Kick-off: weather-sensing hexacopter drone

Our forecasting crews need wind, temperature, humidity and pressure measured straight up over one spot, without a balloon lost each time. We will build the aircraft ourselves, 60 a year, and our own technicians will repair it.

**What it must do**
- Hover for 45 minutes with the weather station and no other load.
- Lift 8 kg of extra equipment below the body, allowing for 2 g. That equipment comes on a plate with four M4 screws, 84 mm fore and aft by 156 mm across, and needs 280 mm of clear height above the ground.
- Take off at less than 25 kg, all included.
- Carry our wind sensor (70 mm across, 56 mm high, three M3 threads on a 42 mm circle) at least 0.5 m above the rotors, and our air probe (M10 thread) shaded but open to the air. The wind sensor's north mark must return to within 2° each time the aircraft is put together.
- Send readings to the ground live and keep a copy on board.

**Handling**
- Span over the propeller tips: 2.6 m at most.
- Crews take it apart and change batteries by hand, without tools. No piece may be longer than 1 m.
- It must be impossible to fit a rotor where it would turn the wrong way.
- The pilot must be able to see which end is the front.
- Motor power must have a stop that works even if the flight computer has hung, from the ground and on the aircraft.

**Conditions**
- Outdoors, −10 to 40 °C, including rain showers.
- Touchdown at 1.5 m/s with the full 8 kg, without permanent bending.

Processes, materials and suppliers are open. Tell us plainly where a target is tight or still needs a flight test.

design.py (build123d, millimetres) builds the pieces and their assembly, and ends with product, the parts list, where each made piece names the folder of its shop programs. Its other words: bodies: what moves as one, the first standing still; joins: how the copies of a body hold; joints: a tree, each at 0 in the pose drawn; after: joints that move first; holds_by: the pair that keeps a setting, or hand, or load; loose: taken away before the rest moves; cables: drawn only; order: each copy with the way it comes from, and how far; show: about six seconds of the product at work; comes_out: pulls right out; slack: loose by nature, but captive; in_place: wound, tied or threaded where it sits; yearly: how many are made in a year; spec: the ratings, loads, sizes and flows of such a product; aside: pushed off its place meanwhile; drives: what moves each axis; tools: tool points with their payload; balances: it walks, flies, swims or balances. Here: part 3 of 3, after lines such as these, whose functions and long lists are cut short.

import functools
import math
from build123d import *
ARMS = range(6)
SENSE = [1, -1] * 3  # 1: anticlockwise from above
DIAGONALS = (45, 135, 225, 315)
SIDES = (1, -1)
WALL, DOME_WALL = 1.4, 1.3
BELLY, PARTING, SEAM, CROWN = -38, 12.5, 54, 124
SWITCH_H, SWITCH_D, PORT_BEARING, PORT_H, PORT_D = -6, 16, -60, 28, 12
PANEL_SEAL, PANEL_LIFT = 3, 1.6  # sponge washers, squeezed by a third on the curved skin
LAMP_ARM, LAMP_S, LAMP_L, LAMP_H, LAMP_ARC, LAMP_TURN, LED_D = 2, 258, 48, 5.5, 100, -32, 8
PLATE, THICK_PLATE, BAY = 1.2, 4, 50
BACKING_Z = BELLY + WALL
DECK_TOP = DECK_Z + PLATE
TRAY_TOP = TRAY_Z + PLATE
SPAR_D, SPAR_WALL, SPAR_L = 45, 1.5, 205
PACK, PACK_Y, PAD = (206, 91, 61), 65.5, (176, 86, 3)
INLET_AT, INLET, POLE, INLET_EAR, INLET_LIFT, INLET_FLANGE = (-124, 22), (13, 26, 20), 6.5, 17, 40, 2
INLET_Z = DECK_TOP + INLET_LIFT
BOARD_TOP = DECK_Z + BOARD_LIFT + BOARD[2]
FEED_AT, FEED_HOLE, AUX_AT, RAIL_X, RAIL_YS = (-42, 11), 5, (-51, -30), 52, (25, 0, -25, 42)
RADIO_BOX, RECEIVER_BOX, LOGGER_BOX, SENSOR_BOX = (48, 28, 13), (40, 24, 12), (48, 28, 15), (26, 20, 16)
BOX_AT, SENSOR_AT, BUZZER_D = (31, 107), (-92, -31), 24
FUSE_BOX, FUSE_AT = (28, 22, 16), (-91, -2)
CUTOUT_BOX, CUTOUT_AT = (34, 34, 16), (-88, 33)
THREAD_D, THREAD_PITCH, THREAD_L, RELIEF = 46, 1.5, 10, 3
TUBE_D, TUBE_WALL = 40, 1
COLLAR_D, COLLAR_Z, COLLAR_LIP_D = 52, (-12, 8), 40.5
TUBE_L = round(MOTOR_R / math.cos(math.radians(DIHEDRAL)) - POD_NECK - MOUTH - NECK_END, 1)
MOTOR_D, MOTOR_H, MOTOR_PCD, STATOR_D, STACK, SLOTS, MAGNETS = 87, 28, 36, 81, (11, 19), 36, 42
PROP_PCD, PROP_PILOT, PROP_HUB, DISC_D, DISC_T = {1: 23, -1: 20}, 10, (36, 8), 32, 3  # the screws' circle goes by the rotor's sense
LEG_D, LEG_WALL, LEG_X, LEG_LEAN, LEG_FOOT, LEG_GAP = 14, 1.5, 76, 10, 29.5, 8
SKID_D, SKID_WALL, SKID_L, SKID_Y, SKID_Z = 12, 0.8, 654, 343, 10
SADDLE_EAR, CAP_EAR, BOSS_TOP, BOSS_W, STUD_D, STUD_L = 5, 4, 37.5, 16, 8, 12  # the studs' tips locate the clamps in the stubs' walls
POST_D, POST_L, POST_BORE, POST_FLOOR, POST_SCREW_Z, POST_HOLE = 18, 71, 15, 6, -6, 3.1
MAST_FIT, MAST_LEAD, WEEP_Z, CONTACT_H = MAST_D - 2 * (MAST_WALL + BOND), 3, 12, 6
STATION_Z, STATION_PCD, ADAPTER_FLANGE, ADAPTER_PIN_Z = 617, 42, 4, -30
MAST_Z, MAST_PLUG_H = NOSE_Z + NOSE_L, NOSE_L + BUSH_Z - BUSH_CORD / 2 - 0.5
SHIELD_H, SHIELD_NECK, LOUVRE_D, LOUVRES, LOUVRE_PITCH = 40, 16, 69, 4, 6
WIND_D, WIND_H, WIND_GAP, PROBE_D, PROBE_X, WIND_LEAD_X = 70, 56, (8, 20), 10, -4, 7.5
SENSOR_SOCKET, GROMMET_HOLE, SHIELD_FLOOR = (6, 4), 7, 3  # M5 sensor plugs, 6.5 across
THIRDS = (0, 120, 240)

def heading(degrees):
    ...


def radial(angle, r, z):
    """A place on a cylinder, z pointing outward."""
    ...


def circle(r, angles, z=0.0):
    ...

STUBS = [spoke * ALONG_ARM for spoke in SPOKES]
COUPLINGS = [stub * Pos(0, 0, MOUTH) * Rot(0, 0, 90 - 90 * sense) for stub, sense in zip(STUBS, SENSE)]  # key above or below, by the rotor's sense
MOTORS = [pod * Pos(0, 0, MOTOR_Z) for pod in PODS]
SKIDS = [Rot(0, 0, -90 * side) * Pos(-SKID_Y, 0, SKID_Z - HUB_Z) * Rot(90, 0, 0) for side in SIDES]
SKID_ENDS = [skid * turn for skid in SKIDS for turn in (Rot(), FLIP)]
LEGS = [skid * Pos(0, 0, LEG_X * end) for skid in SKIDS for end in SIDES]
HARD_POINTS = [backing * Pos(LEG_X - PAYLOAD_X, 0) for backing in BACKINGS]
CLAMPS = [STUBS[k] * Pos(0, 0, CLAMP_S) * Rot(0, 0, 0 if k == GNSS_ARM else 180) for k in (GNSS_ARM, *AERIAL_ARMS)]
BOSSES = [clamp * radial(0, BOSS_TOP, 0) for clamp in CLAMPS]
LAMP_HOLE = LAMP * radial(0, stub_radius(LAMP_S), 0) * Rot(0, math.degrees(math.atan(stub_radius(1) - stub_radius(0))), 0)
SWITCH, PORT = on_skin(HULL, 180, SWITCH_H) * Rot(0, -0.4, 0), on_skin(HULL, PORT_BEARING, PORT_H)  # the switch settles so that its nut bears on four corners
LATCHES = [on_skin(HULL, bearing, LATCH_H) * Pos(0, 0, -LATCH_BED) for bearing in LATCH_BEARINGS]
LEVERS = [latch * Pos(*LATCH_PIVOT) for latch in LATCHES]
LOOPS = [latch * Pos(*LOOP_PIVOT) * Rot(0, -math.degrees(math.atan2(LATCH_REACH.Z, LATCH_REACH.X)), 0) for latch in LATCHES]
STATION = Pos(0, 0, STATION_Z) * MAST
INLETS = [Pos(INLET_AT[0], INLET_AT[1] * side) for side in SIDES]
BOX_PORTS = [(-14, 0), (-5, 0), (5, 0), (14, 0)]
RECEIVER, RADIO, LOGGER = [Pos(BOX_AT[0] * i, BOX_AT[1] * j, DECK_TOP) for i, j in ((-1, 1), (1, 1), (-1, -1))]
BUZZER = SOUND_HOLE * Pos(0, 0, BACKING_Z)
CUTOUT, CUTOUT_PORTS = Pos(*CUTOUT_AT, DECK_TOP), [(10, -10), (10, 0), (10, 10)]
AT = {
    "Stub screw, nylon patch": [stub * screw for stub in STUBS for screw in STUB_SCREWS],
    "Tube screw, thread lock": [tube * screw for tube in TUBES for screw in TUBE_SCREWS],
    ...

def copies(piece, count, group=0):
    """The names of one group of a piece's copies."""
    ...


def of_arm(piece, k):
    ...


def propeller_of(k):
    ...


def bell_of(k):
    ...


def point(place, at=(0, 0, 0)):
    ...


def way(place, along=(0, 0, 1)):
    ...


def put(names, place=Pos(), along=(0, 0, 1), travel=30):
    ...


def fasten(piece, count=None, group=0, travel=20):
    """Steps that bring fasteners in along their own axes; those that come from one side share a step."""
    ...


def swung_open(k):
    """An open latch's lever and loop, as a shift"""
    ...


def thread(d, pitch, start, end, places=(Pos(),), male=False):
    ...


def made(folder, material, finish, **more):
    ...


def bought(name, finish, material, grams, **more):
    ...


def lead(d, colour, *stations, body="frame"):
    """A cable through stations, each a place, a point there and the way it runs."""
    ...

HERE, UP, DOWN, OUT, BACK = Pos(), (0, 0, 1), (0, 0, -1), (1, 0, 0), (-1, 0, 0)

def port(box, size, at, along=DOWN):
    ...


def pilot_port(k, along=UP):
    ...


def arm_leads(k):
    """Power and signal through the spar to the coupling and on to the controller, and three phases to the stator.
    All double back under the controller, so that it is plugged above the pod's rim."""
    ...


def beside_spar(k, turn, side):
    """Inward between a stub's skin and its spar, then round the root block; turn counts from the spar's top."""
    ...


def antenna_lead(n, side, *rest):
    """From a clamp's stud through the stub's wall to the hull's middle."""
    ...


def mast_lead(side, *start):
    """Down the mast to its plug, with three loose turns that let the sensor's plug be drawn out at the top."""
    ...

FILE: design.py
def rail(k):
    return HERE, (RAIL_X, RAIL_YS[k], BOARD_TOP + 7), UP


def over(x, y, along, z=4):
    return HERE, (x, y, z), (*along, 0)


INLET_FOOT, PLUG_TOP = INLET_Z - INLET[2] / 2, INLET_Z + INLET[2] / 2 + 16
ENDS, LEVER_OPEN, LOOP_OPEN, COLLAR_TURNS = ("rear", "front"), 110, 170, 8
LINED = [(f"Clamp {('saddle', 'cap')[k % 2]}-{k // 2 + 1}", liner) for k, liner in enumerate(copies("Clamp liner", 6))]
ALU, HARD_ALU, WHITE, RED, BLACK_ALU, BLACK = "aluminium 6061-T6", "aluminium 7075-T6", "white paint", "#a80f1c paint", "black anodised aluminium", "black plastic"
MOTOR = f"brushless outrunner motor 8108, 100 rpm/V, 48 V 1100 W, 36 slots, 42 magnets, sensorless, bell drilled on {PROP_PCD[1]} mm for CCW or {PROP_PCD[-1]} mm for CW propellers"
ARM_TUBE = f"roll-wrapped high-modulus carbon tube {TUBE_D} x {TUBE_WALL}, cut to {TUBE_L:.0f}"
LATCH = "stainless toggle latch with sprung loop and curved base, 60 long"
# Screws in tapped metal take thread lock; next to PC-ABS or ASA, which it would craze, they have a nylon patch.
SCREWS = {"Belly screw, nylon patch": "ISO10642 M3x12", "Tray screw, thread lock": "ISO7380 M3x6", "Board screw, thread lock": "ISO7380 M3x8",
          "Deck screw, nylon patch": "ISO7380 M3x6", "Socket screw, thread lock": "ISO7380 M3x6", "Payload screw, nylon patch": "ISO7380 M4x6",
          "Set screw, nylon patch": "ISO4026 M3x8", "Antenna screw, nylon patch": "ISO7380 M3x6", "Tee screw": "TAPPING 2.9x6.5", "Nose screw": "TAPPING 2.9x6.5",
          "Seat screw, thread lock": "ISO7380 M3x6", "Stub screw, nylon patch": "ISO7380 M2.5x4", "Tube screw, thread lock": "ISO7380 M2.5x4",
          "Propeller screw, thread lock": "ISO7380 M3x16", "Motor screw, thread lock": "ISO10642 M4x10", "Bracket screw, nylon patch": "ISO7380 M4x10",
          "Leg bolt": "ISO4762 M3x25", "Leg nut": "ISO10511 M3", "Clamp screw, nylon patch": "ISO4762 M3x10",
          "Foot screw, nylon patch": "ISO4762 M4x12", "Mast bolt": "ISO4762 M3x40", "Mast nut": "ISO10511 M3",
          "Step screw": "ISO10642 M3x12", "Step nut": "ISO10511 M3", "Station screw, nylon patch": "ISO4762 M3x50",
          "Stop screw": "TAPPING 2.9x9.5", "Pod screw": "TAPPING 2.9x32"}

product = {
    "name": "Weather-sensing hexacopter drone",
    "yearly": 60,
    "pieces": {
        "Lower shell": made("lower_shell", "PC-ABS", WHITE),
        "Upper shell": made("upper_shell", "PC-ABS", WHITE),
        "Seam strip": made("seam_strip", "ABS", "white plastic"),
        "Dome": made("dome", "PC-ABS", WHITE),
        "Lamp lens": made("lamp_lens", "resin", "#d5cdc0 plastic"),
        "Deck": made("deck", ALU, BLACK_ALU),
        "Battery tray": made("battery_tray", HARD_ALU, BLACK_ALU),
        "Root block": made("root_block", ALU, BLACK_ALU),
        "Stub former": made("stub_former", "ABS", BLACK),
        "Root guard": made("root_guard", "foam", "black rubber"),
        "Pack pad": made("pack_pad", "foam", "black rubber"),
        "Pack stop": made("pack_stop", "PA12", BLACK),
        "Distribution board": made("distribution_board", "FR4", "green plastic"),
        "Arm socket": made("arm_socket", ALU, "aluminium", threads=thread(THREAD_D, THREAD_PITCH, 0, -THREAD_L, male=True)),
        "Arm spigot": made("arm_spigot", ALU, "aluminium"),
        "Locking collar": made("locking_collar", ALU, BLACK_ALU, threads=thread(THREAD_D, THREAD_PITCH, COLLAR_Z[0], 0)),
        "Arm bulkhead": made("arm_bulkhead", "foam", "black rubber"),
        "Red pod bowl": made("pod_bowl", "PA6-GF30", RED),
        "White pod bowl": made("pod_bowl", "PA6-GF30", WHITE),
        "Red pod ring": made("pod_ring", "PA6-GF30", RED),
        "White pod ring": made("pod_ring", "PA6-GF30", WHITE),
        "Motor seat": made("motor_seat", ALU, BLACK_ALU),
        "Propeller disc": made("propeller_disc", ALU, BLACK_ALU),
        "Leg bow": made("leg_bow", HARD_ALU, "black paint"),
        "Skid": made("skid", HARD_ALU, "black paint"),
        "Skid tee": made("skid_tee", "PA12", BLACK),
        "Leg bracket": made("leg_bracket", ALU, BLACK_ALU),
        "Backing plate": made("backing_plate", ALU, "aluminium"),
        "Clamp saddle": made("clamp_saddle", ALU, "aluminium"),
        "Clamp cap": made("clamp_cap", ALU, "aluminium"),
        "Antenna post": made("antenna_post", ALU, "aluminium"),
        "Mast": made("mast", ALU, "#d8d9de paint"),
        "Mast foot": made("mast_foot", "acetal (POM)", "#dedac4 plastic"),
        "Foot gasket": made("foot_gasket", "foam", "grey rubber"),
        "Mast ring": made("mast_ring", ALU, "aluminium"),
        "Mast step": made("mast_step", "PA12", BLACK),
        "Mast nose": made("mast_nose", "PA12", BLACK),
        "Mast bulkhead": made("mast_bulkhead", "foam", "black rubber"),
        "Station adapter": made("station_adapter", ALU, "aluminium"),
        "Radiation shield": made("radiation_shield", "PA12", "#a6a6ac paint"),
        # Stock tube of 200 GPa, sold cut to length. The arm tubes are drilled in the bonding jig, and painted with their pods.
        "Stub spar": bought(f"roll-wrapped high-modulus carbon tube {SPAR_D} x {SPAR_WALL}, cut to {SPAR_L}", "#202223 plastic", "carbon fibre", 65),
        "Red arm tube": bought(ARM_TUBE, RED, "carbon fibre", 66),
        "White arm tube": bought(ARM_TUBE, WHITE, "carbon fibre", 66),
        "Motor base": bought(MOTOR, BLACK_ALU, "aluminium", 34, threads=thread(4, 0.7, 0, 7, circle(MOTOR_PCD / 2, DIAGONALS))),
        "Motor stator": bought(MOTOR, "copper", "copper", 118),
        "Motor bearing": bought(MOTOR, "steel", "steel", 7),
        "CCW motor bell": bought(MOTOR, BLACK_ALU, "aluminium", 73, threads=thread(3, 0.5, MOTOR_H, MOTOR_H - 5.5, circle(PROP_PCD[1] / 2, DIAGONALS))),
        "CW motor bell": bought(MOTOR, BLACK_ALU, "aluminium", 73, threads=thread(3, 0.5, MOTOR_H, MOTOR_H - 5.5, circle(PROP_PCD[-1] / 2, DIAGONALS))),
        "Motor circlip": bought(MOTOR, "steel", "steel", 1),
        "CCW propeller": bought(f"carbon propeller 29 x 9.5 inch, CCW, hub drilled on a {PROP_PCD[1]} mm circle", "#202223 plastic", "carbon fibre", 85),
        "CW propeller": bought(f"carbon propeller 29 x 9.5 inch, CW, hub drilled on a {PROP_PCD[-1]} mm circle", "#202223 plastic", "carbon fibre", 85),
        "Speed controller": bought("potted brushless speed controller (ESC), 60 V 40 A", BLACK_ALU, "aluminium", 45),
        "Thermal pad": bought("self-adhesive thermal pad 36 x 30 x 1.5", "grey rubber", "silicone", 3),
        "Arm receptacle": bought("round connector insert, female, 2 x 40 A and 2 signal contacts, 4 coding holes", "yellow plastic", "PA6", 9),
        "Arm plug": bought("round connector insert, male, 2 x 40 A and 2 signal contacts, 4 coding holes", "yellow plastic", "PA6", 12),
        "Battery pack": bought("high-energy lithium polymer battery 6S 22.2 V 28 Ah, with protection and thermistor", "#2b3f66 plastic", "lithium polymer", 2500),
        "Pack strap": bought("hook-and-loop battery strap 20 wide", "black fabric", "fabric", 6),
        "Battery socket": bought("anti-spark connector QS8-S, panel half, 8 mm contacts 200 A", BLACK, "PA6", 18),
        "Battery plug": bought("anti-spark connector QS8-S, cable half, 8 mm contacts 200 A", BLACK, "PA6", 18),
        "Current sensor": bought("Hall current sensor module 200 A, 5 V", BLACK, "ABS", 15),
        "Main fuse": bought("cube fuse 58 V 175 A on an insulated stud, with cover", BLACK, "PA6", 35),
        "Power switch": bought("solid-state power switch module 60 V 200 A, soft start, enable loop, RC input, fused 5 A auxiliary outlet", BLACK_ALU, "aluminium", 45),
        "Flight controller": bought("flight controller with inertial unit and barometer, two 5 V inputs, 2.5 W", "dark grey plastic", "ABS", 38),
        "Damper": bought("self-adhesive silicone gel damper 10 x 6", "blue rubber", "silicone", 0.5),
        "Telemetry radio": bought("telemetry radio 433 MHz, 12 V 4 W", BLACK, "ABS", 22),
        "Receiver": bought("control receiver 2.4 GHz, 5 V 0.3 W", BLACK, "ABS", 12),
        "Logger": bought("data logger with RS485 and USB, 12 V 1.5 W", "grey plastic", "ABS", 25),
        "Buzzer": bought("piezo buzzer 24, 5 V", BLACK, "ABS", 4),
        "Safety switch": bought("sealed latching push-button switch M16, 60 V 1 A", BLACK, "PA6", 8, threads=thread(SWITCH_D, 1, 0, -12, male=True)),
        "Switch nut": bought("panel nut M16 x 1", BLACK, "PA6", 0.5, threads=thread(SWITCH_D, 1, 0, 3)),
        "Data socket": bought("sealed panel socket M12 with cap", "dark grey plastic", "PA6", 8, threads=thread(PORT_D, 1, 0, -14, male=True)),
        "Data socket nut": bought("panel nut M12 x 1", BLACK, "PA6", 0.4, threads=thread(PORT_D, 1, 0, 3)),
        "Switch seal": bought("EPDM sponge washer 16 x 20 x 3", "black rubber", "foam", 0.1),
        "Data socket seal": bought("EPDM sponge washer 12 x 19 x 3", "black rubber", "foam", 0.1),
        "Status LED": bought("low-dome status LED 8 mm with resistor and leads, 5 V 20 mA", "clear", "acrylic", 0.3),
        "Stub aerial": bought("helical stub aerial 2.4 GHz on an 8 mm stud, with coaxial lead", "grey plastic", "ASA", 7),
        "Whip aerial": bought("quarter-wave whip aerial 433 MHz on an 8 mm stud, with coaxial lead", "black rubber", "TPU", 16),
        "Satellite antenna": bought("GNSS antenna with receiver and compass, 5 V 0.5 W, spigot 15", "aluminium", "ASA", 70,
                                    threads=thread(3, 0.5, 0, -4.5, [radial(0, POST_BORE / 2, POST_SCREW_Z)])),
        "Wind sensor": bought("ultrasonic wind sensor 0 to 60 m/s, RS485, 12 V 0.4 W", "#a6a6ac plastic", "ASA", 110, threads=thread(3, 0.5, 0, 7, circle(STATION_PCD / 2, THIRDS))),
        "Weather probe": bought("temperature, humidity and pressure probe, RS485, 12 V 0.1 W", "white plastic", "ASA", 6, threads=thread(PROBE_D, 1, SHIELD_FLOOR, -SENSOR_SOCKET[1], male=True)),
        "Probe nut": bought("panel nut M10 x 1", BLACK, "PA6", 0.3, threads=thread(PROBE_D, 1, 0, 3)),
        "Grommet": bought("split grommet for a 3 mm lead in a 7 mm hole", "black rubber", "rubber EPDM", 0.3),
        "Mast receptacle": bought("sprung-pin docking connector, 4 poles, panel half", BLACK, "PA6", 4),
        "Mast plug": bought("ring-track docking connector, 4 poles, potted, with two M5 sensor leads", BLACK, "PA6", 8),
        "Latch base": bought(LATCH, "stainless steel", "stainless steel 304", 4),
        "Latch lever": bought(LATCH, "blackened steel", "stainless steel 304", 7),
        "Latch loop": bought(LATCH, "blackened steel", "stainless steel 304", 3.5),
        "Latch keeper": bought("hooked keeper for a toggle latch", "blackened steel", "stainless steel 304", 4.5),
        "Dome gasket": bought("silicone sponge cord 4, joined to a ring of 336", "grey rubber", "foam", 4),
        "Clamp liner": bought("self-adhesive rubber tape 22 x 0.5", "black rubber", "rubber EPDM", 1),
        "Skid foot": bought("rubber end cap for 12 mm tube", "black rubber", "rubber EPDM", 2),
        "Skid sleeve": bought("rubber sleeve 20 x 18 for 12 mm tube", "black rubber", "rubber EPDM", 4.2),
        "Frame standoff": bought("aluminium hexagon standoff M3 x 50", "aluminium", "aluminium", 2.6, threads=thread(3, 0.5, 0, 10) + thread(3, 0.5, BAY, BAY - 10)),
        "Socket standoff": bought("aluminium hexagon standoff M3 x 40", "aluminium", "aluminium", 2.1, threads=thread(3, 0.5, 0, 10) + thread(3, 0.5, INLET_LIFT, INLET_LIFT - 10)),
        "Board standoff": {"bought": "STANDOFF M3x8"},
        "Key pin": {"bought": "ISO2338 3x6", "finish": "stainless steel"},
        "Coding pin": {"bought": "ISO2338 3x14", "finish": "stainless steel"},
        "Spigot O-ring": {"bought": "ORING 35.5x1.5"},
        "Collar O-ring": {"bought": "ORING 38x1.5"},
        "Mast O-ring": {"bought": "ORING 23x4", "material": "silicone"},
        "Latch rivet": {"bought": "RIVET 3x2.6"},
        "Keeper rivet": {"bought": "RIVET 3x2.6"},
        **{name: {"bought": size, "finish": "blackened steel", "material": "stainless steel 304"} for name, size in SCREWS.items()},
    },
    "bodies": {
        "frame": ["Lower shell-1"],
        **{f"rotor {k + 1}": [bell_of(k), f"Motor circlip-{k + 1}", propeller_of(k), f"Propeller disc-{k + 1}", *copies("Propeller screw, thread lock", 4, k)] for k in ARMS},
        **{f"collar {k + 1}": [f"Locking collar-{k + 1}"] for k in ARMS},
        "dome": ["Dome-1", "Mast-1", "Foot gasket-1", "Mast foot-1", "Mast ring-1", "Mast plug-1", "Mast nose-1", "Mast O-ring-1", "Nose screw-1", "Mast bulkhead-1",
                 "Station adapter-1", "Radiation shield-1", "Weather probe-1", "Probe nut-1", "Grommet-1", "Wind sensor-1",
                 *[name for piece in ("Latch keeper", "Keeper rivet", "Foot screw, nylon patch", "Mast bolt", "Mast nut", "Station screw, nylon patch") for name in copies(piece, len(AT[piece]))]],
        **{f"{end} {body}": [f"Latch {piece}-{k + 1}"] for k, end in enumerate(ENDS) for body, piece in (("latch", "lever"), ("loop", "loop"))},
    },
    "joins": [
        ["Upper shell-1", "Lower shell-1", "glue"],
        *[[name, shell, "glue"] for name in copies("Seam strip", 6) for shell in ("Lower shell-1", "Upper shell-1")],
        *[[name, "Lower shell-1", "glue"] for name in ("Buzzer-1", *copies("Backing plate", 4))],
        *[[name, "Upper shell-1", "glue"] for name in ("Dome gasket-1", "Lamp lens-1", "Status LED-1")],
        *[[name, "Deck-1", "press"] for name in copies("Board standoff", 4)],
        *[[name, "Deck-1", "glue"] for name in ("Telemetry radio-1", "Receiver-1", "Logger-1", "Current sensor-1", "Main fuse-1", "Power switch-1", *copies("Damper", 4))],  # by mounting tape, so that they peel off
        *[[name, "Flight controller-1", "glue"] for name in copies("Damper", 4)],
        *[[name, "Battery tray-1", "glue"] for name in copies("Pack pad", 2)],
        *[[f"Battery plug-{n}", f"Battery socket-{n}", "press"] for n in (1, 2)],  # plugged in by hand and held by the contacts' springs
        *[[name, f"Battery pack-{k % 2 + 1}", "tie"] for k, name in enumerate(copies("Pack strap", 4))],  # closed by hook and loop
        *[join for k in ARMS for n in [k + 1] for join in (
            *[[f"{piece}-{n}", other, "glue"] for piece in ("Arm socket", "Stub former") for other in ("Lower shell-1", "Upper shell-1", f"Stub spar-{n}")],
            *[[f"{piece}-{n}", f"Root block-{n}", "glue"] for piece in ("Stub spar", "Root guard")], *[[pin, f"Arm socket-{n}", "press"] for pin in copies("Key pin", 2, k)],
            [f"Arm receptacle-{n}", f"Arm socket-{n}", "glue"], [f"Arm plug-{n}", f"Arm spigot-{n}", "glue"],
            *[[pin, f"Arm {'plug' if m else 'receptacle'}-{n}", "glue"] for m, pin in enumerate(copies("Coding pin", 4, k))],
            *[[name, of_arm("arm tube", k), "glue"] for name in (f"Arm spigot-{n}", f"Arm bulkhead-{n}", of_arm("pod bowl", k), of_arm("pod ring", k))],
            [of_arm("pod ring", k), of_arm("pod bowl", k), "glue"],
            [f"Speed controller-{n}", f"Thermal pad-{n}", "glue"])],  # the seat's screws press the controller into its cradle through the pad
        *[join for k in range(4) for join in (
            [f"Leg bow-{min(k, 3 - k) + 1}", f"Skid tee-{k + 1}", "glue"], [f"Skid-{k // 2 + 1}", f"Skid tee-{k + 1}", "glue"],
            *[[f"Skid {rubber}-{k + 1}", f"Skid-{k // 2 + 1}", "press"] for rubber in ("foot", "sleeve")])],
        *[[liner, half, "glue"] for half, liner in LINED],
        ["Mast receptacle-1", "Mast step-1", "glue"], ["Mast plug-1", "Mast nose-1", "glue"], ["Mast nose-1", "Mast-1", "glue"], ["Mast bulkhead-1", "Mast-1", "glue"],
    ],
    "joints": [
        *[{"name": f"rotor {k + 1}", "type": "hinge", "on": "frame", "moves": f"rotor {k + 1}", "at": point(MOTORS[k], (0, 0, MOTOR_H / 2)), "axis": [0, 0, 1]} for k in ARMS],
        *[{"name": f"collar {k + 1}", "type": "screw", "on": "frame", "moves": f"collar {k + 1}", "at": point(COUPLINGS[k], (0, 0, -THREAD_L / 2)), "axis": way(COUPLINGS[k]),
           "pitch": THREAD_PITCH, "range": [0, 360 * COLLAR_TURNS], "comes_out": True, "holds_by": [f"Collar O-ring-{k + 1}", f"Locking collar-{k + 1}"]} for k in ARMS],
        *[joint for k, end in enumerate(ENDS) for joint in (
            {"name": f"{end} latch", "type": "hinge", "on": "frame", "moves": f"{end} latch", "at": point(LEVERS[k]), "axis": way(LEVERS[k], (0, 1, 0)), "range": [0, LEVER_OPEN],
             "holds_by": [f"Latch loop-{k + 1}", f"Latch keeper-{k + 1}"], "after": {f"{end} loop": LOOP_OPEN}},
            {"name": f"{end} loop", "type": "hinge", "on": f"{end} latch", "moves": f"{end} loop", "at": point(LOOPS[k]), "axis": way(LOOPS[k], (0, -1, 0)), "range": [0, LOOP_OPEN],
             "slack": True})],
        {"name": "dome", "type": "slide", "on": "frame", "moves": "dome", "at": point(HERE, (0, 0, MAST_Z)), "axis": [0, 0, 1], "range": [0, 150], "loose": True,
         "after": {f"{end} {body}": angle for end in ENDS for body, angle in (("latch", LEVER_OPEN), ("loop", LOOP_OPEN))}},
    ],
    "drives": [{"joint": f"rotor {k + 1}", "by": [f"Motor stator-{k + 1}", bell_of(k)], "rated": 1.6, "peak": 2.5, "speed": 3200 * 6} for k in ARMS],
    "tools": [{"on": "Lower shell-1", "at": point(HERE, (0, 0, BELLY)), "payload_kg": 8}],  # a payload bolts to the backing plates' four hard points, here taken at their middle
    "balances": True,
    # Rails
    #   44.4 V, 25 A in hover and 140 A at peak: two packs in series, anti-spark plugs (the isolator), 8 AWG through the power switch and the 175 A
    #     main fuse to the board, and back through the Hall sensor.
    #   44.4 V, 1 A, live with the drives off: the power switch's fused auxiliary outlet, to the board's four converters.
    #   5 V, 1.5 A, twice: two fused converters on the board, each to one supply input of the flight controller, which feeds antenna, lamp and buzzer.
    #   12 V, 1.5 A: a third fused converter, to radio and logger, and through the logger to the station.
    #   5 V, 0.5 A: a fourth, for the receiver alone, so that the stop channel does not hang on the flight controller.
    # Motors 1 to 6, 24 A at peak: a 30 A fuse, an XT60 outlet, two 14 AWG leads, the coupling's 40 A contacts, a 40 A controller in the pod, three phase leads.
    #   Each controller takes a signal pair from the flight controller and reads the rotor's angle from the phases: no encoders, no brakes.
    # Sensors: the satellite antenna, the Hall sensor and the board's voltage divider go to the flight controller; wind sensor and probe go
    #   by RS485 down the mast to the logger, which reaches the radio and the data socket.
    # Stop: the safety switch lies in the power switch's enable loop, and the receiver's stop channel goes straight to its RC input.
    #   Either takes the 44.4 V off all six controllers, whatever the flight controller does.
    "cables": [
        *[cable for k in ARMS for cable in arm_leads(k)],
        *[lead(6, colour, (inlet, (-INLET_AT[0] - PACK[0] / 2, POLE * pole + math.copysign(6, inlet.position.Y), PLUG_TOP + 26), BACK), (inlet, (0, POLE * pole, PLUG_TOP), DOWN))
          for inlet in INLETS for colour, pole in zip(("red", "black"), SIDES)],

        lead(6, "blue", (INLETS[0], (0, -POLE, INLET_FOOT), DOWN), over(INLET_AT[0] - 13, 0, (0, -1), -22), (INLETS[1], (0, POLE, INLET_FOOT), UP)),
        lead(6, "red", (INLETS[0], (0, POLE, INLET_FOOT), DOWN), (CUTOUT, (-CUTOUT_BOX[0] / 2, 0, 10), OUT)),
        lead(6, "red", (CUTOUT, (-10, 2, CUTOUT_BOX[2]), UP), over(-98, 16, (0, -1)), (HERE, (FUSE_AT[0] - 7, FUSE_AT[1], DECK_TOP + FUSE_BOX[2]), DOWN)),
        lead(6, "red", (HERE, (FUSE_AT[0] + 8, FUSE_AT[1] + 5, DECK_TOP + FUSE_BOX[2]), UP), over(-64, 11, (1, 0.1)), (HERE, (*FEED_AT, BOARD_TOP), DOWN)),
        lead(6, "black", (INLETS[1], (0, -POLE, INLET_FOOT), DOWN), (HERE, (SENSOR_AT[0] - SENSOR_BOX[0] / 2, SENSOR_AT[1], DECK_TOP + 10), OUT)),
        lead(6, "black", (HERE, (SENSOR_AT[0] + 8, SENSOR_AT[1], DECK_TOP + SENSOR_BOX[2]), UP), over(-63, -22, (1, 0.4)), (HERE, (FEED_AT[0], -FEED_AT[1], BOARD_TOP), DOWN)),
        lead(2, "red", port(CUTOUT, CUTOUT_BOX, CUTOUT_PORTS[1], UP), over(-56, 4, (0.2, -1), 11), (HERE, (*AUX_AT, BOARD_TOP + 7), DOWN)),
        lead(1.6, "grey", port(CUTOUT, CUTOUT_BOX, CUTOUT_PORTS[0], UP), over(-98, 12, (-1, -0.7), -6), over(INLET_AT[0], 0, (-1, 0), -4), (SWITCH, (0, 0, PANEL_LIFT - 22), UP)),
        lead(1.6, "grey", port(CUTOUT, CUTOUT_BOX, CUTOUT_PORTS[2], UP), over(-56, 76, (0.6, 1), 5), port(RECEIVER, RECEIVER_BOX, BOX_PORTS[1])),
        *[lead(2, "red", rail(k), over(74, y, (1, 0), 8), pilot_port(n, DOWN)) for k, y, n in ((0, 22, 10), (1, 11, 9))],
        lead(2, "yellow", rail(2), over(20, -50, (-1, -1), 0), port(LOGGER, LOGGER_BOX, BOX_PORTS[3])),
        lead(2, "yellow", rail(2), over(40, 30, (0, 1)), port(RADIO, RADIO_BOX, BOX_PORTS[1])),
        lead(1.6, "grey", port(Pos(*SENSOR_AT, DECK_TOP), SENSOR_BOX, (0, 0), UP), over(-70, -36, (1, 0), 0), over(50, -14, (1, 0), 9), pilot_port(8, DOWN)),
        lead(1.6, "grey", pilot_port(11), over(60, 40, (-1, 0.5), 12), port(RECEIVER, RECEIVER_BOX, BOX_PORTS[2])),
        lead(1.6, "red", rail(3), over(40, 60, (-1, 0.6), 9), port(RECEIVER, RECEIVER_BOX, BOX_PORTS[3])),
        lead(1.6, "grey", pilot_port(17), over(66, 56, (-1, 1), 13), port(RADIO, RADIO_BOX, BOX_PORTS[2])),
        lead(1.6, "grey", pilot_port(12), over(76, -24, (-1, 0.2), 0), (HERE, (66, -18, BOARD_TOP), DOWN), over(52, -10, (-1, 0.5), DECK_TOP + 2), (BUZZER, (BUZZER_D / 2, 0, 7), BACK)),
        lead(1.6, "grey", port(LOGGER, LOGGER_BOX, BOX_PORTS[1], UP), over(-20, 0, (0.2, 1), 11), port(RADIO, RADIO_BOX, BOX_PORTS[0])),
        lead(1.6, "grey", port(LOGGER, LOGGER_BOX, BOX_PORTS[0], UP), over(-20, -112, (1, 0), -6), over(50, -114, (1, -0.5), 0), (PORT, (0, 0, PANEL_LIFT - 14), UP)),
        lead(1.2, "grey", (LAMP_HOLE, (0, 0, -WALL - 1.5), OUT), *beside_spar(LAMP_ARM, LAMP_TURN, -1), over(-50, -80, (1, 0.8), 12), over(60, -26, (1, 0), 13), pilot_port(13, DOWN)),
        lead(2, "black", (BOSSES[0], (0, 0, POST_L), DOWN), (BOSSES[0], (0, 0, 4 - STUD_L), DOWN), *antenna_lead(0, -1, over(40, -70, (0.6, 1), 10), pilot_port(6, DOWN))),
        lead(1.8, "black", *antenna_lead(1, 1, port(RECEIVER, RECEIVER_BOX, BOX_PORTS[0]))),
        lead(1.8, "black", *antenna_lead(2, -1, port(RADIO, RADIO_BOX, BOX_PORTS[3]))),
        # The mast's lead lies in a wide loop, so that the tray lifts out before it is unplugged.
        lead(MAST_LEAD, "grey", (HERE, (0, 0, TRAY_TOP), DOWN), over(10, 20, (1, 1), 2), over(32, 4, (0, -1), 2), over(-18, -84, (-0.4, -1)), port(LOGGER, LOGGER_BOX, BOX_PORTS[2])),
        mast_lead(1, (STATION, (WIND_LEAD_X, 0, SHIELD_H - SENSOR_SOCKET[1]), DOWN), (STATION, (WIND_LEAD_X, 0, -40), DOWN)),
        mast_lead(-1, (STATION, (PROBE_X, 0, -2 * SENSOR_SOCKET[1]), DOWN), (STATION, (-WIND_LEAD_X, 0, -40), DOWN)),
    ],
    "order": [
        put("Lower shell-1"), put("Buzzer-1"),
        {"group": "deck", "steps": [
            put("Deck-1"), put(copies("Board standoff", 4), along=DOWN), put(copies("Backing plate", 4), along=DOWN),
            put(copies("Root block", 6) + copies("Frame standoff", 6) + copies("Socket standoff", 4)), *fasten("Belly screw, nylon patch"), *fasten("Deck screw, nylon patch"),
            put("Distribution board-1", travel=60), *fasten("Board screw, thread lock"),
            put(["Telemetry radio-1", "Receiver-1", "Logger-1", "Current sensor-1", "Main fuse-1", "Power switch-1", *copies("Damper", 4)], travel=60),
            put(["Flight controller-1", *copies("Battery socket", 2)], travel=60), *fasten("Socket screw, thread lock"),
            put(copies("Root guard", 6), travel=60),
            *[step for k in ARMS for step in (  # a jig holds the six sockets by their keys while the bonds cure
                {"group": f"spoke {k + 1}", "steps": [
                    put(f"Arm socket-{k + 1}"), *fasten("Key pin", 1, 2 * k + 1), put(f"Arm receptacle-{k + 1}", STUBS[k], travel=60), put(copies("Coding pin", 4, k)[0], STUBS[k], travel=60), *fasten("Key pin", 1, 2 * k),
                    put(f"Stub spar-{k + 1}", STUBS[k], DOWN), put(f"Stub former-{k + 1}", STUBS[k], DOWN, 100)]},
                put(f"@spoke {k + 1}", STUBS[k], travel=40))]]},
        put("@deck", travel=70),
        put(copies("Seam strip", 6)),
        *[{"group": f"bow {bow + 1}", "steps": [put(f"Leg bow-{bow + 1}"), *[step for k in (bow, 3 - bow) for step in (
            put(f"Skid tee-{k + 1}", LEGS[k], tuple(-heading(90 - LEG_LEAN))), *fasten("Tee screw", 2, k),
            put(f"Leg bracket-{k + 1}"), *fasten("Leg bolt", 1, k, 30), *fasten("Leg nut", 1, k))]]} for bow in range(2)],
        {"group": "gear", "steps": [put("@bow 1"), put(copies("Skid", 2), SKIDS[0], travel=SKID_L), put("@bow 2", SKIDS[0], DOWN, SKID_L / 2),
                                    *[put(f"Skid sleeve-{k + 1}", end, travel=SKID_L / 2) for k, end in enumerate(SKID_ENDS)], *fasten("Skid foot")]},
        put("@gear", along=DOWN), *fasten("Bracket screw, nylon patch"), *fasten("Payload screw, nylon patch"),
        {"group": "tray", "steps": [
            put("Battery tray-1"), put(["Mast step-1", *copies("Pack stop", 2), *copies("Pack pad", 2)]),
            *fasten("Step screw", travel=80), *fasten("Step nut"), *fasten("Stop screw"), put("Mast receptacle-1", travel=80)]},
        put("@tray", travel=60), *fasten("Tray screw, thread lock"),
        *fasten("Switch seal"), *fasten("Safety switch", travel=30), *fasten("Switch nut", travel=22),
        {"group": "upper shell", "steps": [
            put("Upper shell-1"), *[step for k, latch in enumerate(LATCHES) for step in (
                put([f"Latch {piece}-{k + 1}" for piece in ("base", "lever", "loop")], latch),
                *[{**rivets, "aside": swung_open(k)} for rivets in fasten("Latch rivet", 2, k, 10)])],
            *fasten("Data socket seal"), *fasten("Data socket"), *fasten("Data socket nut"),
            put("Status LED-1", LAMP_HOLE, DOWN), put("Lamp lens-1", LAMP_HOLE), put("Dome gasket-1")]},
        put("@upper shell", travel=60), *fasten("Stub screw, nylon patch"),
        *[step for k, (half, liner) in enumerate(LINED) for step in (
            {"group": f"clamp half {k + 1}", "steps": [put(half), put(liner, CLAMPS[k // 2], (BACK, OUT)[k % 2], 40)]},
            put(f"@clamp half {k + 1}", CLAMPS[k // 2], (OUT, BACK)[k % 2], 40))],
        *fasten("Clamp screw, nylon patch"),
        *fasten("Stub aerial"), *fasten("Whip aerial"), *fasten("Antenna post"), *fasten("Set screw, nylon patch"), *fasten("Satellite antenna"), *fasten("Antenna screw, nylon patch"),
        *[step for k in ARMS for n in [k + 1] for step in (
            {"group": f"drive {n}", "steps": [
                put([f"Motor base-{n}", f"Motor stator-{n}", bell_of(k), f"Motor circlip-{n}", *copies("Motor bearing", 2, k)]),
                put(f"Motor seat-{n}", along=DOWN), *fasten("Motor screw, thread lock", 4, k)]},
            {"group": f"pod {n}", "steps": [put(of_arm("pod bowl", k)), put(of_arm("pod ring", k))]},
            {"group": f"arm {n}", "steps": [
                put(f"Arm spigot-{n}"), put([f"Arm plug-{n}", f"Spigot O-ring-{n}"], STUBS[k], DOWN, 50), put(copies("Coding pin", 4, k)[1:], STUBS[k], DOWN, 50), put(f"Collar O-ring-{n}", STUBS[k], travel=50),
                put(f"Locking collar-{n}", STUBS[k], travel=70), put(of_arm("arm tube", k), STUBS[k], travel=50), *fasten("Tube screw, thread lock", 4, k),
                put(f"Arm bulkhead-{n}", STUBS[k], travel=50), put(f"@pod {n}", STUBS[k], travel=50), *fasten("Pod screw", 1, k),
                put(f"Speed controller-{n}", travel=60), put(f"Thermal pad-{n}", travel=60), put(f"@drive {n}", travel=60), *fasten("Seat screw, thread lock", 4, k, 40)]},
            put(f"@arm {n}", STUBS[k], travel=60))],  # the collar is turned to draw the arm home
        put(copies("Battery pack", 2), travel=80),
        {"put": copies("Pack strap", 4), "in_place": "threaded"},  # they lie open in the tray's slots since it was fitted
        put(copies("Battery plug", 2), travel=70),
        {"group": "dome", "steps": [
            put("Dome-1"), *fasten("Latch keeper"), *fasten("Keeper rivet"), put("Foot gasket-1"), put("Mast foot-1"),
            put("Mast ring-1", along=DOWN, travel=80), *fasten("Foot screw, nylon patch", travel=50),
            {"group": "mast", "steps": [
                put("Mast nose-1"), put(["Mast plug-1", "Mast O-ring-1"], along=DOWN),
                {"group": "mast tube", "steps": [put("Mast-1"), put("Mast bulkhead-1", along=DOWN, travel=100)]}, put("@mast tube"), *fasten("Nose screw")]},
            put("@mast", along=DOWN, travel=STATION_Z), *fasten("Mast bolt", 1, 0, 45), *fasten("Mast nut", 1, 0),
            {"group": "shield", "steps": [put("Radiation shield-1"), put(["Weather probe-1", "Grommet-1"], travel=50), *fasten("Probe nut")]},
            put("Station adapter-1", travel=50), put("@shield"), put("Wind sensor-1"),
            *fasten("Station screw, nylon patch", travel=55), *fasten("Mast bolt", 1, 1, 45), *fasten("Mast nut", 1, 1)]},
        {**put("@dome", travel=150), "aside": swung_open(0) | swung_open(1)},
        put([propeller_of(k) for k in ARMS]), put(copies("Propeller disc", 6)), *fasten("Propeller screw, thread lock"),
    ],
    "show": [{"move": {f"rotor {k + 1}": SENSE[k] * 360 * turns for k in ARMS}, "seconds": seconds, "steady": True} for turns, seconds in ((1, 2), (4, 2), (10, 2))],
    # Mass with batteries and station; power and speed in hover without load.
    # The arms' lowest mode is 36 Hz, a fifth above that speed; with over 3 kg of payload the hover speed comes near it.
    "spec": {"grams": 12900, "volts": 44.4, "watts": 1120, "run_hours": 0.75, "rpm": 1820, "use": "outdoor", "celsius": [-10, 40],
             "loads": [{"on": "Motor seat-1", "newtons": 65, "way": [0, 0, 1], "at": point(MOTORS[0])},  # a rotor's peak thrust
                       {"on": "Backing plate-1", "newtons": 40, "way": [0, 0, -1], "at": point(HARD_POINTS[0], (0, 0, BACKING_Z))}]},  # a quarter of the payload at 2 g
}
